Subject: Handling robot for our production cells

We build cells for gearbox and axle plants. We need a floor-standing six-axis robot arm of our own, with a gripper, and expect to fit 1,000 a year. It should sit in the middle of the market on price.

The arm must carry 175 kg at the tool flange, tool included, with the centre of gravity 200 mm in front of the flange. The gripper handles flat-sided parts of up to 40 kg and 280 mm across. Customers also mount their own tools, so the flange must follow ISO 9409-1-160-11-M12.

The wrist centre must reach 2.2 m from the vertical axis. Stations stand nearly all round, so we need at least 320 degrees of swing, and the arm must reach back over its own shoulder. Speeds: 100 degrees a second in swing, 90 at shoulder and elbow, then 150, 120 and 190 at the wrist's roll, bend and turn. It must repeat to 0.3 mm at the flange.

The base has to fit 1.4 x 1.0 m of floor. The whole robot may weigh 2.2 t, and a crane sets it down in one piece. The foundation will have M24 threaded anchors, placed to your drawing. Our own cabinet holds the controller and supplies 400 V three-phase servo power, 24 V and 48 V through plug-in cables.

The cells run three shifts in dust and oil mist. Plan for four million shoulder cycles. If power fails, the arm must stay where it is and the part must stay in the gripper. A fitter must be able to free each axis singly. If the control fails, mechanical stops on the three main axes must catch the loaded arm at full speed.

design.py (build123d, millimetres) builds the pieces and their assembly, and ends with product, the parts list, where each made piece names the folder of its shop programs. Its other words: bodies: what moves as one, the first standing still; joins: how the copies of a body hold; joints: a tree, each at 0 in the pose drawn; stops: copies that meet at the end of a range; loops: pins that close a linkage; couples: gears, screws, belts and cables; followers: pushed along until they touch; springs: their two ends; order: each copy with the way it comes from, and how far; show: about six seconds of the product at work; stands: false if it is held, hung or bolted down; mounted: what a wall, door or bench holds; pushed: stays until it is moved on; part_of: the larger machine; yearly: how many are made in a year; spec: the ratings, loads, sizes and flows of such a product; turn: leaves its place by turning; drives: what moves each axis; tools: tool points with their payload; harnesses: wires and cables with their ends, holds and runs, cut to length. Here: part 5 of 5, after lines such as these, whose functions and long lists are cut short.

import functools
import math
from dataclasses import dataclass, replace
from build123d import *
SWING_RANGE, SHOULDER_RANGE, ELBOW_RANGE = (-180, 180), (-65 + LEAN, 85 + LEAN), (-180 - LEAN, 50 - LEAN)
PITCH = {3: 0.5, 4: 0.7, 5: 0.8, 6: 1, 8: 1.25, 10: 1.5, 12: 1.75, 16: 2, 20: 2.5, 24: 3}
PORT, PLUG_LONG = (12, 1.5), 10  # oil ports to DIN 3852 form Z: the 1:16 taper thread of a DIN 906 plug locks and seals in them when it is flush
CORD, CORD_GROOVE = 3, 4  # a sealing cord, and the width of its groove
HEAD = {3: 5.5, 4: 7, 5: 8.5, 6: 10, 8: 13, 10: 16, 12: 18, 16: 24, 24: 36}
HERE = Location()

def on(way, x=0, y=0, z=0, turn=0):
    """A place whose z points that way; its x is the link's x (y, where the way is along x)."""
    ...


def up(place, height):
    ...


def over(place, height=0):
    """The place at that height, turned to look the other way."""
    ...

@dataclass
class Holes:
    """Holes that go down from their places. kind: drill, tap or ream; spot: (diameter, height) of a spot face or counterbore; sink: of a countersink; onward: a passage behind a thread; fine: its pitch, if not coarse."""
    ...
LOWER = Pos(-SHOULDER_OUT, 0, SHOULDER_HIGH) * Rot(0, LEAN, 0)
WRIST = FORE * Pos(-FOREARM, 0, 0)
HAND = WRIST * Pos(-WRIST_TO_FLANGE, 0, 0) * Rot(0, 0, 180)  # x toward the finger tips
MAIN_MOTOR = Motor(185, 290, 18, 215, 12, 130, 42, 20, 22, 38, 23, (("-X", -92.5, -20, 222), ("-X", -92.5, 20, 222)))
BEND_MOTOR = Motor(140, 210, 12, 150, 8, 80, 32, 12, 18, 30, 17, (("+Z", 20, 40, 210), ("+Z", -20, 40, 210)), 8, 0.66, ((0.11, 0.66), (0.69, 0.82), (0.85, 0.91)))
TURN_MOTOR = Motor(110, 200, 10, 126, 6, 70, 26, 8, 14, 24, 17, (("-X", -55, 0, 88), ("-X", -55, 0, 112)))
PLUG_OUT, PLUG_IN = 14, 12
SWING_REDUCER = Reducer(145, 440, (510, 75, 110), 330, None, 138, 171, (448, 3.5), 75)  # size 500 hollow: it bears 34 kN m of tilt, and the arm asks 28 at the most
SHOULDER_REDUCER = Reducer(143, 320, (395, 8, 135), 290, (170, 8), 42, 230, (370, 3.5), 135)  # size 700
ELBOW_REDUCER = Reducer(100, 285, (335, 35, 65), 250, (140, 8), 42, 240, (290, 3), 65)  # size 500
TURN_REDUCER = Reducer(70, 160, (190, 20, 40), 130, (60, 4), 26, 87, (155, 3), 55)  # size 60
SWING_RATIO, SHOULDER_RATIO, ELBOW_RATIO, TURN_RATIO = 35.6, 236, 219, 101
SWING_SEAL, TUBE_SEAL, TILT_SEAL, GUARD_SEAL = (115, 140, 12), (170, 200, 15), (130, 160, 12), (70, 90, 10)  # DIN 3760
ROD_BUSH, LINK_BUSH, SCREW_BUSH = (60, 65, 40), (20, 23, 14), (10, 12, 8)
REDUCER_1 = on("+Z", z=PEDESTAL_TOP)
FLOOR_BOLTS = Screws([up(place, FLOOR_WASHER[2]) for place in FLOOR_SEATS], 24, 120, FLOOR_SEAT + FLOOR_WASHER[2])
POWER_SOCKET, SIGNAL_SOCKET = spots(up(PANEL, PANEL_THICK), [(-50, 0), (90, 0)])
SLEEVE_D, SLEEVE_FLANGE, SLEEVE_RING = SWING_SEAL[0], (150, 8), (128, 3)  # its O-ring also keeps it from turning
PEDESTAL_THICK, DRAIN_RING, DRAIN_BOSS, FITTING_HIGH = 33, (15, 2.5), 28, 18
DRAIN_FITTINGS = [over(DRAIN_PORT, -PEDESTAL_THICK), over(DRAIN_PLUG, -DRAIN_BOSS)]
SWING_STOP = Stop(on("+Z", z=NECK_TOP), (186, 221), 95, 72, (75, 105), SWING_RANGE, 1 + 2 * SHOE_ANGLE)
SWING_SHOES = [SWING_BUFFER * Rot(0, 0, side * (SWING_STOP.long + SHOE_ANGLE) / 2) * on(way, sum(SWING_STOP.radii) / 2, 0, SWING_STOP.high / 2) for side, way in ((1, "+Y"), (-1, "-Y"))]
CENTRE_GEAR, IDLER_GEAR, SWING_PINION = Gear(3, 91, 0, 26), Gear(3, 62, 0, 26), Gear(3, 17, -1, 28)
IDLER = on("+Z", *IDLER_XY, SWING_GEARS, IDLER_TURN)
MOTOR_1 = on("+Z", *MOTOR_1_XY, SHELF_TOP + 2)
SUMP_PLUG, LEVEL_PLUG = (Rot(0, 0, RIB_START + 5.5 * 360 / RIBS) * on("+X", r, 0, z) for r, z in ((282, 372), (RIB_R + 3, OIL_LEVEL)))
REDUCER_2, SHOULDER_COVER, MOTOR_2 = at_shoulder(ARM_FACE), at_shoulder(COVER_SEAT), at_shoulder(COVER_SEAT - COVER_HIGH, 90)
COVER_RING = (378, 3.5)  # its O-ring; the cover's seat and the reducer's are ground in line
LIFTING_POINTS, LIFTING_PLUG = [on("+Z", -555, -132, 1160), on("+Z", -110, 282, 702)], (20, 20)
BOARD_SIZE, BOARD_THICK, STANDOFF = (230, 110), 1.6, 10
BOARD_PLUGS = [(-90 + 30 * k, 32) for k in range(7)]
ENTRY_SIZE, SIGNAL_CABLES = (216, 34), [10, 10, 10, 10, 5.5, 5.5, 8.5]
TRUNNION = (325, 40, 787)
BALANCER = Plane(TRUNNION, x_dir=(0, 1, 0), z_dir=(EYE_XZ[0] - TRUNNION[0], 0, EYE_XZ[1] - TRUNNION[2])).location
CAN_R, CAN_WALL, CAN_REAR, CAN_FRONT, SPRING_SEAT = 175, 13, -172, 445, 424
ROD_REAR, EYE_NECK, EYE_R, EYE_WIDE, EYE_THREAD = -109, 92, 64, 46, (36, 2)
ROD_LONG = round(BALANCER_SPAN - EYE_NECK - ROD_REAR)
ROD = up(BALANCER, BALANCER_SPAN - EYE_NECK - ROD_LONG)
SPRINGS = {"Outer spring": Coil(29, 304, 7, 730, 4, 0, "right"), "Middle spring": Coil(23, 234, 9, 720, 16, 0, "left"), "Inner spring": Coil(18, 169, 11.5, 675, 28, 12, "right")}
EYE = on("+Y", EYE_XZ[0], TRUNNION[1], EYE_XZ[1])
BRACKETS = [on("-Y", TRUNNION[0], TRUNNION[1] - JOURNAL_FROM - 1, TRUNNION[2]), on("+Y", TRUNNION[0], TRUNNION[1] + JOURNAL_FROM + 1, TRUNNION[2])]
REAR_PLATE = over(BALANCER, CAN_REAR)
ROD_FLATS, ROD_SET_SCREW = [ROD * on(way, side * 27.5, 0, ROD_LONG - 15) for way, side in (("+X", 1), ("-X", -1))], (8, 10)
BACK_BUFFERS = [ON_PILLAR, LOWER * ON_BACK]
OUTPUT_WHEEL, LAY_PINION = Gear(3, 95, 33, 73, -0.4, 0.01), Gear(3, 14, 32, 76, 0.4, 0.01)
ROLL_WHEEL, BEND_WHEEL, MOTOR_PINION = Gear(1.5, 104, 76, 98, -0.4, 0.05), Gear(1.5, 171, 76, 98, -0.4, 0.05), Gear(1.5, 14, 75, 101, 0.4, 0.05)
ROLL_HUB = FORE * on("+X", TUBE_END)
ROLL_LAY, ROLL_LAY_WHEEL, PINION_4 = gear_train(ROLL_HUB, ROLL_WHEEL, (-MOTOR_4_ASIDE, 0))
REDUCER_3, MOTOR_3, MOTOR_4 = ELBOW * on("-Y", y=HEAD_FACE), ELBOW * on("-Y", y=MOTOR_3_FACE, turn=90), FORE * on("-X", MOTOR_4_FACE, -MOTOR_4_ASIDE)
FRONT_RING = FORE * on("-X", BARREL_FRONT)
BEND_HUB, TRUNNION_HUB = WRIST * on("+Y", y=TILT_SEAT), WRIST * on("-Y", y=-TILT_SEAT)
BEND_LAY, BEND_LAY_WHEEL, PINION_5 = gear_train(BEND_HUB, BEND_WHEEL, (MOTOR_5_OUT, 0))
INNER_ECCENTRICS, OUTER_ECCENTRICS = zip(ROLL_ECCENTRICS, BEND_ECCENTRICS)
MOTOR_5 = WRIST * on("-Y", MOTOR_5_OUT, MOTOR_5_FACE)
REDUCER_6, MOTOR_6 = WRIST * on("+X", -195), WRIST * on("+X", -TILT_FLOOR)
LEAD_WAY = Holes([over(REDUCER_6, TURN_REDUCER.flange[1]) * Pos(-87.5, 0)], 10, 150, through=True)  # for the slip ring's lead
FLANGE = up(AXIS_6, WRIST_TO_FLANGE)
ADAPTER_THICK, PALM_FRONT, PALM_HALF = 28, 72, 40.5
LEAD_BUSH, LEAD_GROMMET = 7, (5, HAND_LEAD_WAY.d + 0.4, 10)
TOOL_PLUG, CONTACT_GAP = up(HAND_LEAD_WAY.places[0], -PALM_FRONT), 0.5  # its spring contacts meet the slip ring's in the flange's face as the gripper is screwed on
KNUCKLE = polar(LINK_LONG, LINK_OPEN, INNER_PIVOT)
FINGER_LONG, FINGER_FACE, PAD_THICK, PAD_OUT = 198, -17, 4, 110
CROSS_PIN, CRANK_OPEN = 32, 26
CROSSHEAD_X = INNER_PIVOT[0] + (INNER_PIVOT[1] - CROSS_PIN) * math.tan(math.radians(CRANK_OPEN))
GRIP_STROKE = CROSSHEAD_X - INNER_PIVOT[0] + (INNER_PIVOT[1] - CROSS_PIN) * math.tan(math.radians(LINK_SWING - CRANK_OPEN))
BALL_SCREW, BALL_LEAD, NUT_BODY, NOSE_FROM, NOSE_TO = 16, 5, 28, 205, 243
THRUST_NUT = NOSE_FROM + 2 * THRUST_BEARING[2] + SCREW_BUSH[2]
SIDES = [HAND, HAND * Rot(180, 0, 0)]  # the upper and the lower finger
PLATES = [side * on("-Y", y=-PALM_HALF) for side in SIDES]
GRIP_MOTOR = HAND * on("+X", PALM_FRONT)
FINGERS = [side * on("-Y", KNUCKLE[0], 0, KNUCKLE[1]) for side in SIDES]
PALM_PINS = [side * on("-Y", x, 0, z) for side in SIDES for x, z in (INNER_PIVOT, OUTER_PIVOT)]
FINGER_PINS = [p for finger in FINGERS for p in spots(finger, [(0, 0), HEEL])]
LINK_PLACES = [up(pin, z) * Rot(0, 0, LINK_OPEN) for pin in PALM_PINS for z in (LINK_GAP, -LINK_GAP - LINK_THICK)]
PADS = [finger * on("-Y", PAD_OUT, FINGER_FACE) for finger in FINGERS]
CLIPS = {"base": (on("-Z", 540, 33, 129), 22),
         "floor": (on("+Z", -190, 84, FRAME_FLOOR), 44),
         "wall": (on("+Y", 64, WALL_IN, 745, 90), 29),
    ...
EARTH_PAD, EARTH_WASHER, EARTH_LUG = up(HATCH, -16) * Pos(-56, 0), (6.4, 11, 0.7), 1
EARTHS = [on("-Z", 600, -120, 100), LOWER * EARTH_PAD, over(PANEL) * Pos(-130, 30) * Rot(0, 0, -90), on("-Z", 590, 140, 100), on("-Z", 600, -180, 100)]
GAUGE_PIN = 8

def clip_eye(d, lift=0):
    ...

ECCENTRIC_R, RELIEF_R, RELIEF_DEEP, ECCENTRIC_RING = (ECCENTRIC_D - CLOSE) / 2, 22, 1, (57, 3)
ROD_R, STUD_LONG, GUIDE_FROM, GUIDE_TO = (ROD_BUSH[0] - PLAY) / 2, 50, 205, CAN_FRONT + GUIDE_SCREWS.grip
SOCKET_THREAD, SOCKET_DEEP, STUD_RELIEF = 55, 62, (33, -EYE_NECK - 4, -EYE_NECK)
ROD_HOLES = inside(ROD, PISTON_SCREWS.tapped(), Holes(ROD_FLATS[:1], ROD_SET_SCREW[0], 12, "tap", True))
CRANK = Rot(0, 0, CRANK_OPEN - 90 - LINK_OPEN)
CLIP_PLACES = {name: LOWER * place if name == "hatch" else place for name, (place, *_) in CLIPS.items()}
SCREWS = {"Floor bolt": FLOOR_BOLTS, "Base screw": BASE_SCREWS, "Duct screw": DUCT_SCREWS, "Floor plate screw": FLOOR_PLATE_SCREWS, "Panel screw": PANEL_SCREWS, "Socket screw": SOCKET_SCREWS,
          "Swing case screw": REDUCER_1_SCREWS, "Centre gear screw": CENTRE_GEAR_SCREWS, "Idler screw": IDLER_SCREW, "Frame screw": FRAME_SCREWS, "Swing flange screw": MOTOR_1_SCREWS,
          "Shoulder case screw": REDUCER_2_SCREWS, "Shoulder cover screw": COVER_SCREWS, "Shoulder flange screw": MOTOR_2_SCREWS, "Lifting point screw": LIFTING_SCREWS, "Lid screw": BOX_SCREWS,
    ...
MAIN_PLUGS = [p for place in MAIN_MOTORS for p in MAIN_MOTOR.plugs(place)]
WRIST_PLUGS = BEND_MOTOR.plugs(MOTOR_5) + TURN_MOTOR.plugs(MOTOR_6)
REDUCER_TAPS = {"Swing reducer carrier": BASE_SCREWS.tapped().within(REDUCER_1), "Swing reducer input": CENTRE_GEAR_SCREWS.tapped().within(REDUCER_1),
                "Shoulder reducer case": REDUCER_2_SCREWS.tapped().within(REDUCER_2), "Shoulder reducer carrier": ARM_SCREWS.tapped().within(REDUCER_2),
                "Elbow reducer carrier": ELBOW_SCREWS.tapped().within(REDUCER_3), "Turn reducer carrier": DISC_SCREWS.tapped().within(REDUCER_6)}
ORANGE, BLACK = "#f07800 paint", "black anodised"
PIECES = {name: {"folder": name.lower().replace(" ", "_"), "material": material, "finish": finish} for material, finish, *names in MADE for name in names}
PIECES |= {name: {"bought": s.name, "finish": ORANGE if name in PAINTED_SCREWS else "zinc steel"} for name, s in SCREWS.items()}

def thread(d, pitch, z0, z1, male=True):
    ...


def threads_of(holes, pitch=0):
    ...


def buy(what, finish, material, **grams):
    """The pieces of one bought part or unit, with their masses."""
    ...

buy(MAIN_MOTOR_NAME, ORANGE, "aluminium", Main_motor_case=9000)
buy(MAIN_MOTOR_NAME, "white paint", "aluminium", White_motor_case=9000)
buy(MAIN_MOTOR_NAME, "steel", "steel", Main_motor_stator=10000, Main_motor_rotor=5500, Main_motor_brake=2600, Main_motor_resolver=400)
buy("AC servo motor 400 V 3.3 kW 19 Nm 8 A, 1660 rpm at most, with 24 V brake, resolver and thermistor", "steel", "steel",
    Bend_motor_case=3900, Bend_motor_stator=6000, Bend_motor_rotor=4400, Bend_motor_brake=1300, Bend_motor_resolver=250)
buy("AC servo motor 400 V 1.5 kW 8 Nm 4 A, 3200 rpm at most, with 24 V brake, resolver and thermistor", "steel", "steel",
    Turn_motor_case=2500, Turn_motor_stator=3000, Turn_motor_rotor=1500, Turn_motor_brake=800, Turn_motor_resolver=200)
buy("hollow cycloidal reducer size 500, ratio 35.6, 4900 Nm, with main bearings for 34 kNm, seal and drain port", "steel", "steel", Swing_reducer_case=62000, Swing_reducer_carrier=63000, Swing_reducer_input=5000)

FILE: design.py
buy("cycloidal reducer size 700, ratio 236, 7000 Nm, with main bearings and seal", "steel", "steel", Shoulder_reducer_case=46000, Shoulder_reducer_carrier=56000, Shoulder_reducer_input=2500)
buy("cycloidal reducer size 500, ratio 219, 4900 Nm, with main bearings and seal", "steel", "steel", Elbow_reducer_case=17000, Elbow_reducer_carrier=38000, Elbow_reducer_input=2500)
buy("cycloidal reducer size 60, ratio 101, 600 Nm, greased for life, with main bearings and seal", "steel", "steel", Turn_reducer_case=3400, Turn_reducer_carrier=5500, Turn_reducer_input=350)
buy("through-bore slip ring 130 x 189 x 18, 4 ways 48 V 5 A, with a contact post", ORANGE, "aluminium", Slip_ring_stator=300, Slip_ring_rotor=280)
buy("spring-contact plug insert 14 x 28, 4 poles 48 V 5 A, with its lead", "black plastic", "PBT-GF30", Tool_plug=8)
buy("push-in hose fitting M%d x %g for 10 mm hose" % PORT, "brass", "brass", Hose_fitting=25)
buy("brushless gear motor 48 V 2.8 A 6 Nm 180 rpm with holding brake and built-in driver", "blackened steel", "steel", Grip_motor_case=1600, Grip_motor_output=140)
buy("ball screw 16 x 5 with flanged nut and machined ends", "steel", "steel", Ball_screw=190, Ball_nut=190)
buy("thrust ball bearing 51100, 10 x 24 x 9", "steel", "steel", Thrust_bearing_inner=7, Thrust_bearing_outer=13)
buy("taper roller bearing 32930, 150 x 210 x 38", "steel", "steel", Front_bearing_inner=1250, Front_bearing_outer=2650)
buy("taper roller bearing 32926, 130 x 180 x 32", "steel", "steel", Rear_bearing_inner=740, Rear_bearing_outer=1660)
buy("cylindrical roller bearing NJ 205, 25 x 52 x 15", "steel", "steel", Lay_bearing_inner=40, Lay_bearing_outer=100)
buy("cylindrical roller bearing NJ 203, 17 x 40 x 12", "steel", "steel", Pinion_bearing_inner=20, Pinion_bearing_outer=50)
buy("sealed ball bearing 61926-2RS, 130 x 180 x 24", "steel", "steel", Tilt_bearing_inner=500, Tilt_bearing_outer=1100)
buy("sealed spherical roller bearing BS2-2210-2RS, 50 x 90 x 28", "steel", "steel", Eye_bearing_inner=200, Eye_bearing_outer=500)
for _name, _size in (("Swing_seal", SWING_SEAL), ("Tube_seal", TUBE_SEAL), ("Tilt_seal", TILT_SEAL), ("Guard_seal", GUARD_SEAL)):
    buy("radial shaft lip seal DIN 3760 %d x %d x %d" % _size, "black rubber", "rubber NBR", **{_name: _size[0] // 2})
for _name, _size, _grams in (("Balancer_bush", ROD_BUSH, 150), ("Link_bush", LINK_BUSH, 11), ("Nose_bush", SCREW_BUSH, 2)):
    buy("wrapped plain bush ISO 3547 %d x %d x %d" % _size, "bronze", "bronze", **{_name: _grams})
buy("taper screw plug DIN 906 M%d x %g" % PORT, ORANGE, "steel", Oil_plug=7)
buy("self-locking socket set screw ISO 4026 M%d x %d, nylon patch DIN 267-28" % LIFTING_PLUG, ORANGE, "steel", Lifting_plug=38)
buy(f"round sealing cord {CORD} mm, vulcanised endless", "black rubber", "rubber NBR", Pan_cord=17)
buy(f"round sealing cord {CORD} mm, 50 Shore A, vulcanised endless", "black rubber", "rubber NBR", Wrist_cord=13)
buy("split slide-in cable grommet, 5 ways", "black rubber", "rubber NBR", Cap_grommet=70)
buy("hardened dowel pin ISO 8734 10 x 80", "steel", "steel", Crosshead_pin=49)
buy("toothed lock washer DIN 6798 A 6.4", "zinc steel", "steel", Earth_washer=0.4)
buy("split rubber grommet 70 x 84", "black rubber", "rubber NBR", Arm_grommet=25)
buy("rubber cable bush 5 x 14 x 10", "black rubber", "rubber NBR", Lead_grommet=1.7)
buy(f"rubber sealing plug with head, 50 Shore A, for a hole of {GAUGE_PIN} mm", "black rubber", "rubber NBR", Gauge_plug=1.2)
buy("push-button boot 14 mm", "black rubber", "silicone", Button_boot=1)
buy("split cable entry strip, 7 ways", "black rubber", "rubber NBR", Cable_entry=110)
buy("heavy-duty modular bulkhead socket 24 B, 690 V, 29 poles: 1 to 16 of 40 A, 17 to 24 and 25 to 28 of 16 A in modules of their own, 29 the frame's 10 mm2 earth terminal; "
    "screen clamps, all earth contacts leading", "grey paint", "aluminium", Power_socket=420)
buy("heavy-duty bulkhead socket 6 B, 10 pins 16 A", "grey paint", "aluminium", Signal_socket=210)
buy("keyed M23 motor plug with cable gland", ORANGE, "brass", Main_plug=45)
buy("keyed M17 motor plug with cable gland", "zinc steel", "brass", Wrist_plug=25)
buy("socket cap screw M24 x 120, 8.8", ORANGE, "steel", Floor_bolt=565)
for _name, (_, _d, *_) in CLIPS.items():
    buy(f"cushioned cable clamp DIN 3016, {_d} mm", "blackened steel", "steel", **{f"{_name.capitalize()}_clip": 2 * _d})
PIECES |= {"Idler bearing inner": {"bought": "BEARING 6005"}, "Idler bearing outer": {"bought": "BEARING 6005"}, "Floor washer": {"bought": "ISO7089 M24", "finish": ORANGE},
           "Rod set screw": {"bought": "ISO4026 M%dx%d" % ROD_SET_SCREW}}
PIECES |= {"Large dowel": {"bought": "ISO2338 12x24"}, "Small dowel": {"bought": "ISO2338 8x16"}, "Standoff": {"bought": f"STANDOFF M3x{STANDOFF}"}, "Thrust nut": {"bought": "ISO7040 M10"}}
O_RINGS = {"Cover": COVER_RING, "Sleeve": SLEEVE_RING, "Drain": DRAIN_RING, "Swing": SWING_REDUCER.o_ring, "Shoulder": SHOULDER_REDUCER.o_ring, "Elbow": ELBOW_REDUCER.o_ring, "Turn": TURN_REDUCER.o_ring,
           "Main motor": MAIN_MOTOR.o_ring, "Bend motor": BEND_MOTOR.o_ring, "Turn motor": TURN_MOTOR.o_ring, "Eccentric": ECCENTRIC_RING}
PIECES |= {f"{name} O-ring": {"bought": "ORING %gx%g" % size} for name, size in O_RINGS.items()}
PIECES["Floor bolt"] |= {"hosted": True, "threads": [thread(FLOOR_BOLTS.d, PITCH[FLOOR_BOLTS.d], 0, -FLOOR_BOLTS.grip)]}
PIECES["Oil plug"]["threads"] = [thread(*PORT, 0, -PLUG_LONG)]
PIECES["Lifting plug"]["threads"] = [thread(LIFTING_PLUG[0], PITCH[LIFTING_PLUG[0]], 0, -LIFTING_PLUG[1])]
PIECES["Hose fitting"]["threads"] = [thread(*PORT, 0, -10)]
PIECES["Ball screw"]["threads"] = [thread(10, PITCH[10], THRUST_NUT - 1, NOSE_TO)]
PIECES["Rod eye"]["threads"] = [thread(*EYE_THREAD, STUD_RELIEF[1], -EYE_NECK - STUD_LONG)]
PIECES["Pull rod"]["threads"] = [thread(*EYE_THREAD, ROD_LONG, ROD_LONG - SOCKET_THREAD, False), *threads_of(ROD_HOLES[0]), *threads_of(ROD_HOLES[1])]
for _name, _motor in (("Main plug", MAIN_MOTOR), ("Wrist plug", BEND_MOTOR)):
    PIECES[_name]["threads"] = [thread(_motor.plug, 1, 0, -PLUG_IN)]
for _name, _motor in (("White", MAIN_MOTOR), ("Main", MAIN_MOTOR), ("Bend", BEND_MOTOR), ("Turn", TURN_MOTOR)):
    PIECES[f"{_name} motor case"]["threads"] = threads_of(Holes(_motor.plugs(HERE), _motor.plug, PLUG_IN), 1)
for _name, _holes in REDUCER_TAPS.items():
    PIECES[_name]["threads"] = threads_of(_holes)

def copies(text):
    """The copies named: "Pin" is the first, or every screw of a set; "Pin 2" the second; "Pin 2:4" the second to the fourth."""
    found = []
    for item in text.split(", "):
        name, _, numbers = item.rpartition(" ") if item[-1].isdigit() else (item, "", f"1:{len(SCREWS[item].places)}" if item in SCREWS else "1")
        found += [f"{name}-{n}" for n in range(int(numbers.split(":")[0]), int(numbers.split(":")[-1]) + 1)]
    return found


def fixed(motor, n=1):
    case = "White motor case" if (motor, n) == ("Main", 1) else f"{motor} motor case {max(n - 1, 1)}"
    return f"{case}, {motor} motor stator {n}, {motor} motor brake {n}, {motor} motor resolver {n}"


BODIES = {
    "base": "Base",
    "frame": f"Frame, Swing housing, Swing reducer case, Swing case screw, Idler pin, Idler screw, Idler bearing inner 1:2, Swing seal, Large dowel 1:2, Frame screw, Oil plug 1:8, {fixed('Main', 1)}, "
             f"Swing flange screw, {fixed('Main', 2)}, Shoulder flange screw, Main plug 1:4, Board lid, Standoff 1:8, Measurement board, Board screw, Button boot 1:7, Button guard, Guard screw, Lid screw, Cable entry, "
             "Shoulder reducer case, Shoulder case screw, Shoulder cover, Cover O-ring, Shoulder cover screw, Shoulder buffer 1:2, Shoulder buffer screw, Lifting point screw, Trunnion bracket 1:2, Balancer bush 1:2, Bracket screw, "
             "Swing O-ring, Shoulder O-ring, Main motor O-ring 1:2, Lid gasket, Floor clip, Wall clip, Box clip, Clip screw 2:3, Clip screw 9, Pan cord, Pan screw, Lifting plug 1:2, Back buffer 1, Back buffer screw 1",
    "swing buffer": "Swing buffer, Buffer shoe 1:2",
    "swing input": "Swing reducer input, Centre gear, Centre gear screw",
    "swing idler": "Idler gear, Idler bearing outer 1:2",
    "swing rotor": "Main motor rotor 1, Swing pinion",
    "lower arm": "Lower arm, Shoulder reducer carrier, Arm screw, Elbow reducer carrier, Elbow screw, Arm lid 1:2, Arm grommet 1:2, Arm lid screw, Arm hatch, Hatch screw, Hatch clip, Clip screw 4, "
                 "Back buffer 2, Back buffer screw 2, Elbow buffer 1:2, Elbow buffer screw, Earth screw 2, Earth washer 2, Eye shaft, Eye spacer, Eye shaft screw, Eye bearing inner",
    "shoulder rotor": "Main motor rotor 2, Shoulder reducer input",
    "balancer": "Balancer housing, Outer spring, Middle spring, Inner spring, Guide sleeve, Balancer bush 3:4, Guide screw, Rear plate, Rear plate screw, Rear cap, Rear cap screw, Oil plug 9",
    "balancer rod": "Pull rod, Piston, Piston screw, Rod eye, Rod set screw, Eye bearing outer",
    "arm housing": f"Arm housing, Elbow reducer case, Elbow case screw, {fixed('Main', 3)}, Elbow flange screw, {fixed('Main', 4)}, Roll flange screw, Main plug 5:8, Front ring, Tube seal, Front ring screw, "
                   "Front bearing outer, Rear bearing outer, Lay bearing outer 1:2, Pinion bearing outer, Gear cover, Guard seal, Small dowel 1:2, Gear cover screw, Cable cap, Cable cap screw, "
                   "Cap gasket, Cap grommet, Inner eccentric 1, Eccentric 1, Eccentric key 1, Eccentric O-ring 1, Index screw 1:3, "
                   "Elbow O-ring, Main motor O-ring 3:4, Oil plug 10:15, Barrel clip, Crest clip, Cap clip, Spine clip, Clip screw 5:7, Clip screw 10",
    "elbow rotor": "Main motor rotor 3, Elbow reducer input",
    "forearm": f"Forearm tube, Front bearing inner, Rear bearing inner, Output wheel 1, Wheel hub 1, Setting ring 1, Roll hub screw, Cable guard, Fork, Wrist screw, {fixed('Bend')}, Bend flange screw, Wrist plug 1:2, "
               "Inner eccentric 2, Eccentric 2, Eccentric key 2, Eccentric O-ring 2, Index screw 4:6, Wrist cord, Gauge plug, Cheek screw, "
               "Lay bearing outer 3:4, Tilt bearing outer 1:2, Tilt seal 1:2, Far cover, Pinion bearing outer 2, Oil plug 16:19, Bend motor O-ring, Small dowel 3:4, Far cover screw, Near cover, Near cover screw, Cheek clip, Clip screw 8",
    "roll lay": "Lay shaft 1, Roll wheel, Lay bearing inner 1:2",
    "roll rotor": "Main motor rotor 4, Roll pinion, Pinion bearing inner",
    "tilt": f"Tilt housing, Output wheel 2, Wheel hub 2, Setting ring 2, Bend hub screw, Trunnion, Trunnion screw, Tilt bearing inner 1:2, Motor mount, {fixed('Turn')}, Turn flange screw, Wrist plug 3:4, Turn reducer case, "
            "Turn case screw, Turn O-ring, Turn motor O-ring, Slip ring stator",
    "bend lay": "Lay shaft 2, Bend wheel, Lay bearing inner 3:4",
    "bend rotor": "Bend motor rotor, Bend pinion, Pinion bearing inner 2",
    "hand": "Tool disc, Turn reducer carrier, Slip ring rotor, Disc screw, Large dowel 3, Gripper adapter, Tool plug, Adapter screw, Palm block, Lead grommet, Palm screw, Grip motor case, Grip flange screw, Nose block, Nose bush, "
            "Thrust bearing outer 1:2, Small dowel 5:10, Palm pin 1:4, Side plate 1:2, Plate screw",
    "turn rotor": "Turn motor rotor, Turn reducer input",
    "ball screw": "Grip motor output, Ball screw, Thrust bearing inner 1:2, Thrust nut",
    "crosshead": "Crosshead, Crosshead pin 1:2, Ball nut, Nut screw",
    "upper crank": "Inner link 1:2, Link bush 1:2, Finger pin 1, Link screw 1:2",
    "upper link": "Outer link 1:2, Link bush 3:4, Finger pin 2, Link screw 3:4",
    "upper finger": "Finger 1, Link bush 9:12, Finger pad 1",
    "lower crank": "Inner link 3:4, Link bush 5:6, Finger pin 3, Link screw 5:6",
    "lower link": "Outer link 3:4, Link bush 7:8, Finger pin 4, Link screw 7:8",
    "lower finger": "Finger 2, Link bush 13:16, Finger pad 2"}

PRESSED = [("Swing pinion", "Main motor rotor 1"), ("Shoulder reducer input", "Main motor rotor 2"), ("Elbow reducer input", "Main motor rotor 3"), ("Roll pinion", "Main motor rotor 4"),
           ("Bend pinion", "Bend motor rotor"), ("Turn reducer input", "Turn motor rotor"), ("Idler bearing outer 1:2", "Idler gear"),
           ("Swing seal, Cable entry", "Frame"), ("Small dowel 9:10, Tool plug", "Gripper adapter"), ("Large dowel 1:2", "Swing housing"), ("Large dowel 3", "Tool disc"),
           ("Standoff 1:8", "Board lid"), ("Balancer bush 1", "Trunnion bracket 1"), ("Balancer bush 2", "Trunnion bracket 2"), ("Balancer bush 3:4", "Guide sleeve"), ("Eye bearing outer", "Rod eye"),
           ("Small dowel 1:2", "Arm housing"), ("Tube seal", "Front ring"), ("Front bearing inner", "Forearm tube"), ("Rear bearing inner, Cable guard, Output wheel 1", "Wheel hub 1"), ("Guard seal", "Gear cover"),
           ("Roll wheel, Lay bearing inner 1:2", "Lay shaft 1"), ("Bend wheel, Lay bearing inner 3:4", "Lay shaft 2"), ("Pinion bearing inner 1", "Roll pinion"), ("Pinion bearing inner 2", "Bend pinion"),
           ("Small dowel 3:4, Tilt seal 1:2, Gauge plug", "Fork"), ("Tilt bearing inner 1, Output wheel 2", "Wheel hub 2"), ("Tilt bearing inner 2", "Trunnion"), ("Nose bush, Small dowel 5:8", "Nose block"),
           ("Lead grommet", "Palm block"), ("Crosshead pin 1:2", "Crosshead"), ("Link bush 9:12", "Finger 1"), ("Link bush 13:16", "Finger 2")]
LINKS = ["Inner link 1", "Inner link 2", "Outer link 1", "Outer link 2", "Inner link 3", "Inner link 4", "Outer link 3", "Outer link 4"]
PRESSED += [(f"Link bush {n}", link) for n, link in enumerate(LINKS, 1)]
BONDED = [("Buffer shoe 1:2", "Swing buffer")] + [(f"{piece} {n}", f"{seat} {n}") for piece, seat in (("Finger pad", "Finger"), ("Eccentric key", "Eccentric")) for n in (1, 2)]


def point_of(place):
    return list(place.position)


def way_of(place):
    return [round(v, 6) for v in place.z_axis.direction]


def joint(name, fixed_body, moving_body, place, travel=None, kind="hinge"):
    return {"name": name, "type": kind, "on": fixed_body, "moves": moving_body, "at": point_of(place), "axis": way_of(place)} | ({"range": list(travel)} if travel else {})


JOINTS = [joint("swing", "base", "frame", up(REDUCER_1, 70), SWING_RANGE),
          joint("shoulder", "frame", "lower arm", up(REDUCER_2, 70), SHOULDER_RANGE),
          joint("elbow", "lower arm", "arm housing", up(REDUCER_3, 50), ELBOW_RANGE),
          joint("roll", "arm housing", "forearm", FRONT_RING, (-300, 300)),
          joint("bend", "forearm", "tilt", WRIST * on("-Y"), (-120, 120)),
          joint("turn", "tilt", "hand", over(REDUCER_6, 35), (-300, 300)),
          joint("grip", "hand", "crosshead", HAND * on("-X", CROSSHEAD_X), (0, round(GRIP_STROKE, 2)), "slide"),
          joint("balancer", "frame", "balancer", on("-Y", *TRUNNION)),
          joint("balancer rod", "balancer", "balancer rod", up(BALANCER, CAN_FRONT), (-39, 188), "slide"),
          joint("swing buffer", "base", "swing buffer", up(SWING_STOP.floor, SWING_STOP.high / 2)) | {"slack": True},
          *[joint(name, body, name, place) for name, body, place in (
              ("swing input", "frame", up(REDUCER_1, 100)), ("swing idler", "frame", up(IDLER, 12)), ("swing rotor", "frame", MOTOR_1), ("shoulder rotor", "frame", MOTOR_2),
              ("elbow rotor", "arm housing", MOTOR_3), ("roll lay", "arm housing", over(ROLL_LAY, 60)), ("roll rotor", "arm housing", MOTOR_4), ("bend lay", "forearm", over(BEND_LAY, 60)),
              ("bend rotor", "forearm", MOTOR_5), ("turn rotor", "tilt", over(MOTOR_6)), ("ball screw", "hand", GRIP_MOTOR), ("upper crank", "hand", PALM_PINS[0]),
              ("upper link", "hand", PALM_PINS[1]), ("upper finger", "upper crank", FINGER_PINS[0]), ("lower crank", "hand", PALM_PINS[2]), ("lower link", "hand", PALM_PINS[3]),
              ("lower finger", "lower crank", FINGER_PINS[2]))]]
LOOPS = [{"between": pair, "at": point_of(place), "axis": way_of(place)}
         for pair, place in ((["balancer rod", "lower arm"], EYE), (["upper finger", "upper link"], FINGER_PINS[1]), (["lower finger", "lower link"], FINGER_PINS[3]))]
LOOPS += [{"between": [crank, "crosshead"], "type": "slot", "at": point_of(side * Pos(CROSSHEAD_X, 0, CROSS_PIN)), "axis": way_of(link), "along": list((link * CRANK).x_axis.direction)}
          for crank, side, link in zip(("upper crank", "lower crank"), SIDES, LINK_PLACES[::4])]


def couple(follows, drive, ratio, between, **more):
    return {"follows": follows, "drive": drive, "ratio": ratio, "between": copies(between), **more}


COUPLES = [couple("swing input", "swing", SWING_RATIO, "Swing reducer input, Swing reducer carrier", unit=True),
           couple("swing idler", "swing input", -CENTRE_GEAR.teeth / IDLER_GEAR.teeth, "Idler gear, Centre gear"),
           couple("swing rotor", "swing idler", -IDLER_GEAR.teeth / SWING_PINION.teeth, "Swing pinion, Idler gear"),
           couple("shoulder rotor", "shoulder", SHOULDER_RATIO, "Shoulder reducer input, Shoulder reducer carrier", unit=True),
           couple("elbow rotor", "elbow", -ELBOW_RATIO, "Elbow reducer input, Elbow reducer carrier", unit=True),
           couple("roll lay", "roll", -OUTPUT_WHEEL.teeth / LAY_PINION.teeth, "Lay shaft 1, Output wheel 1"),
           couple("roll rotor", "roll lay", -ROLL_WHEEL.teeth / MOTOR_PINION.teeth, "Roll pinion, Roll wheel"),
           couple("bend lay", "bend", -OUTPUT_WHEEL.teeth / LAY_PINION.teeth, "Lay shaft 2, Output wheel 2"),
           couple("bend rotor", "bend lay", -BEND_WHEEL.teeth / MOTOR_PINION.teeth, "Bend pinion, Bend wheel"),
           couple("turn rotor", "turn", TURN_RATIO, "Turn reducer input, Turn reducer carrier", unit=True),
           couple("ball screw", "grip", 360 / BALL_LEAD, "Ball screw, Ball nut", unit=True)]
DRIVES = [{"joint": name, "by": copies(by), "rated": rated, "peak": peak, "speed": speed, "brake": True} for name, by, rated, peak, speed in (
    ("swing", "Main motor stator 1, Main motor rotor 1", 3100, 7800, 100), ("shoulder", "Main motor stator 2, Main motor rotor 2", 5600, 14000, 90),
    ("elbow", "Main motor stator 3, Main motor rotor 3", 4900, 10000, 90), ("roll", "Main motor stator 4, Main motor rotor 4", 1300, 3000, 150),
    ("bend", "Bend motor stator, Bend motor rotor", 1250, 2600, 120), ("turn", "Turn motor stator, Turn motor rotor", 600, 1500, 190),
    ("grip", "Grip motor case, Grip motor output", 6500, 8000, 15))]


def put(text, place, travel=250, side=None):
    """A step of assembly: copies, or a group, come down the z of a place; side: the way from which they are brought over it."""
    way = {"path": [[v * travel for v in way_of(place)], list(side)]} if side else {"from": way_of(place), "travel": travel}
    return {"put": [text] if text[0] == "@" else copies(text), **way}


def drive_in(text, side=None):
    """Screws go in along their axes."""
    name, _, number = copies(text)[0].rpartition("-")
    return put(text, SCREWS[name].places[int(number) - 1], SCREWS[name].length + 20, side)


def group(name, *steps):
    return {"group": name, "steps": list(steps)}


def clip_on(name):
    return put(f"{name.capitalize()} clip", CLIP_PLACES[name], 30), drive_in(f"Clip screw {list(CLIPS).index(name) + 1}")


def motor_steps(axis, kind, n, place, pinion):
    """A motor with its O-ring and its pinion. The pinion is frozen in liquid nitrogen and slips into the warmed shaft end, so that the bearings take no force."""
    return group(f"motor {axis}", put(f"{fixed(kind, n)}, {kind} motor rotor {n}", place), put(pinion, over(place)), put(f"{kind} motor O-ring {n}", over(place)))


def reducer_steps(kind, place):
    return group(f"{kind.lower()} reducer", put(f"{kind} reducer case, {kind} reducer carrier", place), put(f"{kind} O-ring", place))


def bearing(kind, n=1):
    return f"{kind} bearing inner {n}, {kind} bearing outer {n}"


def eccentric_in(n):
    return put(f"@eccentric {n}", over(OUTER_ECCENTRICS[n - 1])), drive_in(f"Index screw {3 * n - 2}:{3 * n}")


def earth_on(n):
    return put(f"Earth washer {n}", EARTHS[n - 1], 30), drive_in(f"Earth screw {n}")


def finger_steps(k):
    place, first = FINGERS[k], 9 + 4 * k
    return group(f"finger {k + 1}", put(f"Finger {k + 1}", place), put(f"Link bush {first}, Link bush {first + 2}", place), put(f"Link bush {first + 1}, Link bush {first + 3}", over(place)),
                 put(f"Finger pad {k + 1}", PADS[k]))


ABOVE, BELOW, NEAR, FAR, AHEAD, BEHIND = (on(way) for way in ("+Z", "-Z", "-Y", "+Y", "-X", "+X"))
ORDER = [
    motor_steps(1, "Main", 1, MOTOR_1, "Swing pinion"), motor_steps(2, "Main", 2, MOTOR_2, "Shoulder reducer input"), motor_steps(3, "Main", 3, MOTOR_3, "Elbow reducer input"),
    motor_steps(4, "Main", 4, MOTOR_4, "Roll pinion"), motor_steps(5, "Bend", 1, MOTOR_5, "Bend pinion"), motor_steps(6, "Turn", 1, MOTOR_6, "Turn reducer input"),
    reducer_steps("Shoulder", REDUCER_2), reducer_steps("Elbow", REDUCER_3), reducer_steps("Turn", REDUCER_6),
    group("swing reducer", put("Swing reducer case, Swing reducer carrier, Swing reducer input", ABOVE), put("Swing O-ring", BELOW), put("Sleeve O-ring, Drain O-ring", BELOW)),
    group("idler", put("Idler gear", ABOVE), put(bearing("Idler", 1), BELOW), put(bearing("Idler", 2), ABOVE)),
    group("frame", put("Frame", ABOVE), put("Swing seal", BELOW), put("@idler", BELOW), put("Idler pin", BELOW), drive_in("Idler screw"), put("Oil plug 3:4", ABOVE, 30),
          put("Oil plug 2", LEVEL_PLUG), put("Shoulder buffer 1:2", FAR), drive_in("Shoulder buffer screw"), put("Back buffer 1", ABOVE), drive_in("Back buffer screw 1"),
          drive_in("Lifting point screw"), put("Lifting plug 1:2", ABOVE), put("Cable entry", NEAR, 40), *clip_on("floor"), *clip_on("wall"), *clip_on("box")),
    group("turntable", put("Swing housing", ABOVE), put("Oil plug 1", SUMP_PLUG), put("@swing reducer", ABOVE), drive_in("Swing case screw"), put("Centre gear", ABOVE),
          drive_in("Centre gear screw"), put("Large dowel 1:2", ABOVE), put("Pan cord", ABOVE), put("@frame", ABOVE), drive_in("Frame screw"), drive_in("Pan screw")),
    group("connector plate", put("Connector plate", BEHIND), put("Power socket, Signal socket", BEHIND), drive_in("Socket screw")),
    group("swing buffer", put("Swing buffer", ABOVE), *[put(f"Buffer shoe {n}", place, 30) for n, place in enumerate(SWING_SHOES, 1)]),
    group("lower arm", put("Lower arm", FAR), put("Back buffer 2", BACK_BUFFERS[1]), drive_in("Back buffer screw 2")),
    group("shoulder cover", put("Shoulder cover", NEAR), put("Cover O-ring", FAR), put("Oil plug 5:6", NEAR)),
    group("guide", put("Guide sleeve", BALANCER), put("Balancer bush 3", REAR_PLATE), put("Balancer bush 4", BALANCER)),
    group("rod", put("Pull rod", BALANCER), put("Piston", REAR_PLATE), drive_in("Piston screw")),
    group("eye", put("Rod eye", BALANCER), put(bearing("Eye"), FAR), put("Eye spacer", NEAR)),
    *[group(f"bracket {n}", put(f"Trunnion bracket {n}", place), put(f"Balancer bush {n}", over(place)), put(f"Oil plug {6 + n}", place)) for n, place in enumerate(BRACKETS, 1)],
    # The balancer is closed in a press; a jack on the rear plate, in place of the cap, then holds the rod out until the eye shaft is in
    group("balancer", put("Balancer housing", BALANCER), put("@guide", BALANCER, 300), drive_in("Guide screw"), *[put(name, REAR_PLATE, 650) for name in SPRINGS], put("@rod", REAR_PLATE, 750),
          put("@eye", BALANCER), put("Rod set screw", FAR), put("Rear plate", REAR_PLATE), drive_in("Rear plate screw"), put("@bracket 1", NEAR), put("@bracket 2", FAR)),
    group("front ring", put("Front ring", AHEAD), put("Tube seal", BEHIND)),
    # The inner rings on lay shafts, hubs and trunnion are pressed on at the bench; their outer rings slide into the seats
    *[group(f"output wheel {n}", put(f"Wheel hub {n}", hub), put(f"Output wheel {n}", hub), put(f"Setting ring {n}", over(hub)), put(bearing(kind), over(hub)))
      for n, hub, kind in ((1, ROLL_HUB, "Rear"), (2, BEND_HUB, "Tilt"))],
    group("trunnion", put("Trunnion", FAR), put(bearing("Tilt", 2), FAR)),
    *[group(f"eccentric {n}", put(f"Eccentric {n}", place), put(f"Eccentric key {n}", place), put(f"Eccentric O-ring {n}", place)) for n, place in enumerate(OUTER_ECCENTRICS, 1)],
    group("roll lay", put("Lay shaft 1", BEHIND), put("Roll wheel", BEHIND), put("Lay bearing inner 2", BEHIND), put("Lay bearing inner 1", AHEAD)),
    group("gear cover", put("Gear cover", BEHIND), put("Guard seal", AHEAD), put("Oil plug 12:15", BEHIND), *clip_on("cap")),
    group("upper arm", put("Arm housing", ABOVE), put("Oil plug 10:11", NEAR, 30), put("@elbow reducer", FAR, 350), drive_in("Elbow case screw"), put(bearing("Front"), AHEAD), put("@front ring", AHEAD),
          drive_in("Front ring screw"), put("Forearm tube", AHEAD, 550), put("Inner eccentric 1", BEHIND), put("Lay bearing outer 1", BEHIND),
          put("@output wheel 1", BEHIND), drive_in("Roll hub screw"), put("Cable guard", BEHIND), put("@roll lay", BEHIND), put("Lay bearing outer 2", BEHIND), put("@motor 3", NEAR, 300), drive_in("Elbow flange screw"),
          put("Main plug 5:6", BELOW), put("@motor 4", AHEAD), drive_in("Roll flange screw"), put("Main plug 7:8", NEAR), put(bearing("Pinion", 1), BEHIND), put("Small dowel 1:2", BEHIND),
          put("@gear cover", BEHIND), drive_in("Gear cover screw"), *eccentric_in(1), *clip_on("barrel"), *clip_on("crest"), *clip_on("spine")),
    group("turn drive", put("Motor mount", AHEAD), put("@turn reducer", AHEAD), put("@motor 6", BEHIND), drive_in("Turn flange screw")),
    group("tilt", put("Tilt housing", AHEAD), put("@turn drive", AHEAD, 350), drive_in("Turn case screw"), put("Slip ring stator, Slip ring rotor", AHEAD), put("Tool disc", AHEAD),
          drive_in("Disc screw"), put("Wrist plug 3:4", NEAR)),
    group("bend lay", put("Lay shaft 2", FAR), put("Bend wheel", FAR), put("Lay bearing inner 4", FAR), put("Lay bearing inner 3", NEAR)),
    group("far cover", put("Far cover", FAR), put("Oil plug 16:19", FAR)),
    group("wrist", put("Fork", AHEAD), put("Tilt seal 1", FAR), put("Tilt seal 2", NEAR), put("Inner eccentric 2", FAR), put("Lay bearing outer 3", FAR), put("@tilt", AHEAD, 400),
          put("@output wheel 2", FAR), drive_in("Bend hub screw"), put("@trunnion", NEAR), drive_in("Trunnion screw"), put("@bend lay", FAR), put("Lay bearing outer 4", FAR), put("@motor 5", NEAR, 400),
          drive_in("Bend flange screw"), put("Wrist plug 1:2", NEAR), put(bearing("Pinion", 2), FAR), put("Small dowel 3:4", FAR), put("@far cover", FAR), drive_in("Far cover screw"), *eccentric_in(2), *clip_on("cheek")),
    group("crosshead", put("Crosshead", AHEAD), put("Crosshead pin 1:2", NEAR), put("Ball screw, Ball nut", AHEAD), drive_in("Nut screw")),
    group("nose", put("Nose block", AHEAD), put("Nose bush", BEHIND), put(bearing("Thrust", 1), BEHIND), put(bearing("Thrust", 2), AHEAD), put("Small dowel 5:6", PLATES[0]), put("Small dowel 7:8", PLATES[1])),
    *[group(link.lower(), put(link, FAR), put(f"Link bush {n}", FAR)) for n, link in enumerate(LINKS, 1)], finger_steps(0), finger_steps(1),
    group("far links", put("Side plate 1", FAR), *[put(f"@{kind} link {n}", NEAR) for kind in ("inner", "outer") for n in (1, 4)], put("Palm pin 1:4", NEAR), drive_in("Plate screw 2:5"),
          put("Finger pin 1:4", NEAR), drive_in("Link screw 1, Link screw 3, Link screw 6, Link screw 8")),
    group("gripper", put("Gripper adapter", AHEAD), put("Small dowel 9:10, Tool plug", AHEAD), put("Palm block", AHEAD), drive_in("Palm screw"), put("Lead grommet", AHEAD),
          put("Grip motor case, Grip motor output", AHEAD), drive_in("Grip flange screw"), put("@crosshead", AHEAD), put("@nose", AHEAD), put("Thrust nut", AHEAD),
          put("@far links", FAR), drive_in("Plate screw 1, Plate screw 6"),
          put("@finger 1", NEAR), put("@finger 2", NEAR), *[put(f"@{kind} link {n}", NEAR) for kind in ("inner", "outer") for n in (2, 3)],
          drive_in("Link screw 2, Link screw 4:5, Link screw 7"), put("Side plate 2", NEAR), drive_in("Plate screw 7:12")),
    group("board", put("Board lid", FAR), put("Standoff 1:8", FAR), put("Button boot 1:7", FAR), put("Button guard", FAR), drive_in("Guard screw"), put("Measurement board", NEAR), drive_in("Board screw")),
    group("near cover", put("Near cover", NEAR), put("Wrist cord", FAR)),
    group("hatch", put("Arm hatch", FAR), *clip_on("hatch")),
    *[group(f"arm lid {n}", put(f"Arm lid {n}", FAR), put(f"Arm grommet {n}", FAR)) for n in (1, 2)],
    # The robot is built on a stand, with the base open from below until the harness is in
    group("robot", put("Base", ABOVE), put("Oil plug 20", BEHIND), put("Hose fitting 1", BELOW, 30), put("Hose fitting 2", AHEAD, 30),
          put("Cable sleeve", ABOVE), put("@swing buffer", ABOVE), put("@turntable", ABOVE, 400), drive_in("Base screw"),
          put("@motor 1", ABOVE, 120), drive_in("Swing flange screw"), put("Main plug 1:2", AHEAD, 40), put("@shoulder reducer", FAR, 350), drive_in("Shoulder case screw"),
          put("@shoulder cover", NEAR), drive_in("Shoulder cover screw"), put("@motor 2", NEAR, 300), drive_in("Shoulder flange screw"), put("Main plug 3:4", BELOW, 40),
          put("@lower arm", FAR), drive_in("Arm screw"), put("Elbow buffer 1:2", NEAR), drive_in("Elbow buffer screw"),
          put("@balancer", BEHIND, 700), drive_in("Bracket screw"), put("Eye shaft", FAR), drive_in("Eye shaft screw"), put("Rear cap", REAR_PLATE), drive_in("Rear cap screw"), put("Oil plug 9", REAR_PLATE),
          put("@upper arm", NEAR), drive_in("Elbow screw"), put("@wrist", AHEAD), drive_in("Wrist screw 1:12", (0, 0, 400)), drive_in("Wrist screw 13:24", (0, 0, -400)),
          put("@arm lid 1", FAR), put("@arm lid 2", FAR), drive_in("Arm lid screw"), put("Cap gasket", BEHIND), put("Connector gasket", BEHIND), put("@connector plate", BEHIND), drive_in("Panel screw"),
          *clip_on("base"), *[step for n in range(1, len(EARTHS) + 1) for step in earth_on(n)], put("Duct lid", ABOVE, 30), drive_in("Duct screw"), put("Floor plate", BELOW), drive_in("Floor plate screw"),
          put("@hatch", FAR), drive_in("Hatch screw"), put("Lid gasket", FAR), put("@board", FAR), drive_in("Lid screw"), put("Cap grommet", BEHIND), put("Cable cap", BEHIND), drive_in("Cable cap screw"),
          put("Gauge plug", NEAR, 30), put("@near cover", NEAR), drive_in("Near cover screw"), drive_in("Cheek screw 1", (0, 0, -400)), drive_in("Cheek screw 2", (0, 0, 400))),
    put("@robot", ABOVE), *[step for four, side in (("1:4", (0, 400, 0)), ("5:8", (0, -400, 0))) for step in (put(f"Floor washer {four}", ABOVE, 60, side), drive_in(f"Floor bolt {four}", side))],
    put("Large dowel 3", AHEAD), put("@gripper", AHEAD), drive_in("Adapter screw")]

# Rails, all from the controller's cabinet through the two sockets in the base:
#   400 V three-phase from six servo drives: 17 A, and 40 A for seconds, for motors 1 to 4; 8 and 17 A for motor 5; 4 and 10 A for motor 6.
#   The cabinet's stop button has the drives stop the arm and hold it, drops BRAKE_ON, and opens their contactors once the brakes have closed (stop category 1).
#   24 V 5 A for the measurement board, whose battery takes over when it fails. Six buttons each release a brake while the seventh is held; BRAKE_ON, 24 V 4 A, lifts all through diodes.
#   Each brake has its fuse and its clamp on the board. In a power cut a battery pack feeds pins 1, 2, 9 and 10 of the signal socket, and not BRAKE_ON.
#   48 V, fused at 3 A in the cabinet, and the lines OPEN and SHUT for the gripper motor's own driver, through the slip ring.
# Each motor has four cores from the power socket, and ten for resolver, thermistor and brake from the board, which reports over RS-485.
# The wrist's motors and the gripper have thin jacketed torsion cables from end to end, which bear the 330 degrees a metre of the roll.
# The four main motors' cores pass the swing's bore loose, in a braid, and their jackets and screens begin on the frame.
# Power screens are clamped in the plugs' glands and at the socket; signal screens end on the board, which its standoffs and the lid's bare screw seats earth
COLOURS = ["white", "brown", "green", "yellow", "grey", "pink", "violet", "black", "red", "blue", "screen"]
BASE_NETS = ["+24V", "GND", "RS485_A", "RS485_B", "BRAKE_ON", "GND", "PTC0", "PTC6", "+24V", "GND"]
GRIP_NETS, GRIP_AMPS, GRIP_COLOURS = ["GRIP_48V", "GRIP_0V", "OPEN", "SHUT"], [2.8, 2.8, 0.1, 0.1], ["brown", "blue", "black", "white"]
RING_PAIR = WRIST * on("+X", 76, -162, -52)  # the plugs of the slip ring's lead lie under the near cover


def feedback_nets(n):
    return ["EXC", "GND", f"SIN{n}_P", f"SIN{n}_N", f"COS{n}_P", f"COS{n}_N", f"PTC{n - 1}", f"PTC{n}", f"BRAKE{n}", "GND", "SCREEN"]


def end(piece, by, place, **more):
    return {"on": copies(piece)[0], "by": by, "at": point_of(place), "out": way_of(place), **more}


def run(*via, **more):
    """From an end or a hold, with its cut length, past the points to the next."""
    return {"via": [list(item) if isinstance(item, tuple) else item for item in via], **more}


def colours_of(nets):
    return ["brown", "black", "grey", "green-yellow"] if "PE" in nets else GRIP_COLOURS if nets == GRIP_NETS else COLOURS


def cable(kind, d, start, finish, nets, amps, first_pin=1, only=range(11)):
    return {"kind": kind, "d": d, "from": start, "to": finish, "cores": [[net, str(first_pin + k), str(k + 1), colours_of(nets)[k], amps[k]] for k, net in enumerate(nets) if k in only]}


def loose(mm2, start, finish, nets, amps, first_pin=1, last_pin=1, only=range(10)):
    """Single cores; first_pin, last_pin: where their numbers begin at the two ends."""
    return [[net, f"{start}.{first_pin + k}", f"{finish}.{last_pin + k}", f"{mm2} mm2 {colours_of(nets)[k]} PTFE flex 600 V", amps[k]] for k, net in enumerate(nets) if k in only]


def in_arm(*point):
    return tuple((LOWER * Pos(*point)).position)


HOLDS = {name: {"by": f"{name.capitalize()} clip-1", "at": point_of(place * clip_eye(*CLIPS[name][1:])), "along": list(place.x_axis.direction)} for name, place in CLIP_PLACES.items()}
HOLDS |= {"shelf": {"at": [-246, -275, 599], "along": [-0.45, -0.89, 0]}}
ENDS = {"power": end("Connector plate", "heavy-duty 29", over(POWER_SOCKET, -14), drawn="Power socket-1", amps=40, fitted_in_place=True),
        "signal": end("Connector plate", "heavy-duty 10", over(SIGNAL_SOCKET, -14), drawn="Signal socket-1"),
        "jackets": {"body": "frame", "by": "strip", "at": [-105, 106, 532], "along": [-0.95, 0.31, 0]},
        "pair": end("Fork", "Micro-Fit 2x2", RING_PAIR, mates="Slip ring.pair")}
ENDS |= {f"pe{n}": end(f"Earth screw {n}", "ring M6", place * Pos(HEAD[6] / 2, 0, EARTH_WASHER[2]), out=list(place.x_axis.direction), row=way_of(place)) for n, place in enumerate(EARTHS, 1)}
ENDS |= {f"j{n}": {"board": "Measurement board-1", "ref": f"J{n}", "fitted_in_place": True, "keyed": "numbered sleeves; each lead reaches its own socket only"} for n in range(1, 8)}
PLATE_ENDS = {name: ENDS.pop(name) for name in ("pe3", "pe5")}
BASE_AMPS, BRAKE_OHMS = [2.5, 2, 0.1, 0.1, 4, 2, 0.01, 0.01, 2.5, 2], [32, 32, 32, 32, 48, 60]
EARTH_WIRE, WRIST_POWER = "4 mm2 green-yellow PTFE flex", {5: (1.5, 7), 6: (0.75, 6)}  # by motor: the cores' section and the jacket's diameter
CABLES = [cable("2x0.25 screened twisted-pair robot cable", 3.5, "signal", "j7", BASE_NETS, BASE_AMPS, only=(2, 3)), cable("4x0.5 PTFE robot cable", 4.7, "power", "pair", GRIP_NETS, GRIP_AMPS, 25)]
WIRES = [["PE", "power.29", "pe1.1", EARTH_WIRE, 0], ["PE", "pe4.1", "pe2.1", EARTH_WIRE, 0]]
WIRES += loose(0.75, "signal", "j7", BASE_NETS, BASE_AMPS, only=(0, 1, *range(4, 10)))
for _n, (_case, _amps) in enumerate((("White motor case", 17), ("Main motor case 1", 17), ("Main motor case 2", 17), ("Main motor case 3", 17), ("Bend motor case", 8), ("Turn motor case", 4)), 1):
    for _k, _name in enumerate((f"m{_n}", f"r{_n}"), 2 * _n - 2):
        ENDS[_name] = end(_case, f"{'M23' if _n < 5 else 'M17'} {12 if _k % 2 else 4}", up((MAIN_PLUGS + WRIST_PLUGS)[_k], PLUG_OUT), drawn=copies("Main plug 1:8, Wrist plug 1:4")[_k],
                          keyed="power and signal inserts differ")
    _power, _feedback = ([f"U{_n}", f"V{_n}", f"W{_n}", "PE"], [_amps] * 3 + [0], 4 * _n - 3), (f"j{_n}", f"r{_n}", feedback_nets(_n), [0.05] * 8 + [24 / BRAKE_OHMS[_n - 1]] * 2 + [0])
    if _n < 5:
        WIRES += loose(4, "power", "jackets", *_power, 4 * _n - 3)
        CABLES += [cable("4x4 screened PTFE robot cable", 13.5, "jackets", f"m{_n}", *_power), cable("10x0.25 screened twisted-pair robot cable", SIGNAL_CABLES[_n - 1], *_feedback)]
    else:
        _mm2, _d = WRIST_POWER[_n]
        CABLES += [cable(f"4x{_mm2} screened PTFE robot cable 600 V", _d, "power", f"m{_n}", *_power), cable("10x0.14 screened twisted-pair PTFE robot cable", SIGNAL_CABLES[_n - 1], *_feedback)]
RUNS = [run("power", 175, "base"), run("signal", 195, "base"), run("power", 115, (660, -85, 102), "pe1"), run("pe4", 225, (635, 115, 92), (630, 50, 92), (585, 12, 108), "base"),
        run("hatch", 245, in_arm(0, 326, 560), in_arm(-15, 326, 598), in_arm(-35, 336, 565), in_arm(-18, 355, 520), "pe2"),
        run("base", 1025, (400, 0, 90), (210, 0, 70), (70, -5, 130), (15, -5, 260), (10, -5, 400), (0, 5, 500), (-35, 60, 548), "jackets", cover="braid"), run("jackets", 87, "floor"),
        *[run(f"j{n}", 348 + x, (x, 235, 558), (x - 22, 165, 545), (min(x - 65, -105), 132, 535), "floor") for n, (x, _) in enumerate(BOARD_PLUGS[:6], 1)],
        run("floor", 690, (-250, 140, 522), (-258, 200, 520), (-205, 225, 518), (-130, 185, 512), (-10, 130, 512), (75, 150, 535), (90, 235, 558), "j7", cover="sleeve"),
        run("floor", 745, (-262, 70, 530), (-240, -10, 525), (-160, -38, 521), (-60, -60, 521), (15, -135, 555), (35, -175, 660), "wall", cover="ties"),
        run("wall", 1200, (18, -165, 870), (-30, -155, 975), (-115, -150, 1045), (-180, -150, 995), (-145, -165, 870), (-65, -165, 710), (-80, -145, 595), (-175, -130, 565), (-236, -200, 590), "shelf",
            cover="ties"),
        run("shelf", 600, (-320, -350, 620), (-360, -360, 700), (-290, -351, 754), "m1"), run("shelf", 360, (-310, -325, 625), (-340, -320, 700), (-280, -311, 754), "r1"),
        run("shelf", 470, (-320, -400, 600), (-420, -500, 625), (-460, -527, 710), "m2"), run("shelf", 480, (-340, -390, 615), (-455, -495, 640), (-500, -527, 715), "r2"),
        run("floor", 320, (-262, 152, 540), (-268, 220, 565), (-228, 272, 595), "box", cover="braid"),
        run("box", 1280, (-230, 420, 745), (-330, 520, 840), (-450, 500, 878), (-480, 410, 878), (-480, 340, 880), (-455, 255, 925), (-350, 255, 1105), "hatch", cover="braid"),
        run("hatch", 1455, (-90, 275, 1555), (15, 262, 1740), (57, 350, 1811), (57, 430, 1811), (-20, 530, 1865), (-170, 475, 1950), (-225, 320, 1990), (-160, 195, 2030), "barrel", cover="braid"),
        run("barrel", 540, (-15, 100, 2220), (15, 100, 2300), (70, 100, 2316), (150, 85, 2275), "crest", cover="ties"),
        run("crest", 915, (185, -85, 2190), (165, -139, 2060), (165, -139, 1960), (170, -190, 1800), (170, -290, 1660), (125, -320, 1605), (80, -305, 1645), "m3"),
        run("crest", 990, (200, -85, 2190), (183, -139, 2060), (183, -139, 1960), (190, -190, 1800), (190, -300, 1650), (115, -335, 1590), (42, -308, 1640), "r3"),
        run("crest", 1030, (215, -85, 2190), (201, -139, 2060), (196, -139, 1950), (172, -215, 1840), (168, -370, 1850), (80, -455, 1950), (15, -420, 2028), "m4"),
        run("crest", 1030, (230, -85, 2190), (219, -139, 2060), (212, -139, 1950), (188, -215, 1825), (172, -380, 1825), (80, -445, 1915), (15, -410, 1988), "r4"),
        run("barrel", 265, (0, 115, 2122), "spine", 400, (290, 116, 2172), (400, 116, 2198), (472, 108, 2176), "cap", cover="braid"),
        run("cap", 1385, (488, 46, 2077), (478, 12, 2028), (420, -8, 2002), (0, 0, 2011), (-340, -5, 2011), (-420, -55, 2008), (-452, -116, 2000), (-505, -147, 1981), (-580, -149, 1966), "cheek", cover="braid"),
        run("cheek", 432, (-715, -155, 1995), (-710, -168, 2075), (-620, -178, 2085), (-540, -176, 2060), "m5"),
        run("cheek", 332, (-700, -155, 1995), (-695, -165, 2055), (-630, -174, 2062), (-572, -168, 2053), "r5"),
        run("cheek", 570, (-760, -165, 1930), (-880, -170, 1920), (-950, -174, 1975), (-910, -176, 2020), (-850, -135, 2013), "m6"),
        run("cheek", 665, (-760, -165, 1915), (-890, -170, 1910), (-968, -174, 1990), (-900, -176, 2050), (-828, -135, 2020), "r6"),
        run("cheek", 112, "pair")]
RING_ENDS = {"ring": end("Slip ring stator", "lead", over(LEAD_WAY.places[0], -LEAD_BUSH)), "pair": end("Fork", "Micro-Fit 2x2", over(RING_PAIR), mates="Arm.pair", fitted_in_place=True)}
HAND_ENDS = {"plug": end("Tool plug", "lead", up(TOOL_PLUG, ADAPTER_THICK)), "grip": end("Grip motor case", "Micro-Fit 2x2", HAND * on("+Z", PALM_FRONT + 21, 0, 24), row=[0, 1, 0], fitted_in_place=True)}

DRAIN_ENDS = {name: end(f"Hose fitting {n}", "fitting", up(place, FITTING_HIGH)) for n, (name, place) in enumerate(zip(("port", "plug"), DRAIN_FITTINGS), 1)}
HARNESSES = [{"name": "Arm", "after": "Panel screw-1", "ends": ENDS, "holds": HOLDS, "runs": RUNS, "cables": CABLES, "wires": WIRES},
             {"name": "Slip ring", "after": "Trunnion screw-1", "ends": RING_ENDS, "runs": [run("ring", 372, (-930, -87.5, 2011), (-862, -87, 2011), (-838, -115, 2011), (-845, -165, 2003), (-855, -174, 1975), (-820, -171, 1959), "pair", cover="twisted")],
              "wires": [[net, f"ring.{n}", f"pair.{n}", f"AWG22 {colour} PTFE", amps] for n, (net, colour, amps) in enumerate(zip(GRIP_NETS, GRIP_COLOURS, GRIP_AMPS), 1)]},
             {"name": "Plate earth", "after": "Panel screw-1", "ends": PLATE_ENDS, "runs": [run("pe3", 125, (690, -132, 80), (655, -165, 80), "pe5")], "wires": [["PE", "pe3.1", "pe5.1", EARTH_WIRE, 0]]},
             {"name": "Hand", "after": "Grip flange screw-1", "ends": HAND_ENDS, "runs": [run("plug", 103, (-1160, 0, 2083), (-1180, 0, 2074), "grip")],
              "cables": [cable("4x0.34 cable", 4.5, "plug", "grip", GRIP_NETS, GRIP_AMPS)]},
             {"name": "Drain hose", "after": "Base screw-1", "ends": DRAIN_ENDS, "runs": [run("port", 700, (112, 63, 150), (190, 95, 72), (450, 200, 62), "plug")],
              "cables": [{"kind": "PU hose 10x8", "d": 10, "from": "port", "to": "plug"}]}]

product = {
    "name": "Six-axis industrial robot arm with gripper",
    "yearly": 1000,
    "pieces": PIECES,
    "bodies": {name: copies(text) for name, text in BODIES.items()},
    "joins": [[copy, *copies(seat), how] for how, pairs in (("press", PRESSED), ("glue", BONDED)) for text, seat in pairs for copy in copies(text)],
    "joints": JOINTS,
    "loops": LOOPS,
    "couples": COUPLES,
    "drives": DRIVES,
    "stops": [{"joint": "grip", "at": 0, "between": copies("Ball nut, Nose block")}, {"joint": "grip", "at": round(GRIP_STROKE, 2), "between": copies("Finger pad 1:2")}],
    "springs": [{"copy": f"{name}-1", "from": ["balancer rod", point_of(up(ROD, coil.seat))], "to": ["balancer", point_of(up(BALANCER, SPRING_SEAT - coil.front))]} for name, coil in SPRINGS.items()],
    "followers": [{"joint": "swing buffer", "between": copies("Buffer shoe, Swing housing"), "pushed": True}],
    # The arm's rating is at the flange, for any tool with its work; the gripper has its own, between its pads
    "tools": [{"on": "Tool disc-1", "at": point_of(up(FLANGE, 200)), "payload_kg": 175}, {"on": "Palm block-1", "at": point_of(up(FLANGE, round(KNUCKLE[0]) + PAD_OUT)), "payload_kg": 40}],
    "harnesses": HARNESSES,
    "order": ORDER,
    "stands": False,
    "mounted": copies("Base"),
    "part_of": "robot cell, which has the foundation and the controller's cabinet",
    "spec": {"grams": 1720000, "volts": 400, "mates": [["Tool disc-1", "PCD 160"]]},
    "show": [{"move": {"swing": -45, "shoulder": 70, "elbow": -15, "bend": 35}, "seconds": 1.4},
             {"move": {"grip": 24}, "seconds": 1.6},
             {"move": {"swing": 10, "shoulder": 25, "elbow": -40, "roll": 45, "bend": 50, "turn": 90}, "seconds": 1.2},
             {"move": {"swing": 60, "shoulder": 50, "elbow": -45, "roll": 90, "bend": -45, "turn": 180}, "seconds": 1.2},
             {"move": {"grip": 12}, "seconds": 0.8},
             {"move": {"swing": 0, "shoulder": 0, "elbow": 0, "roll": 0, "bend": 0, "turn": 0, "grip": 0}, "seconds": 1.4}],
}
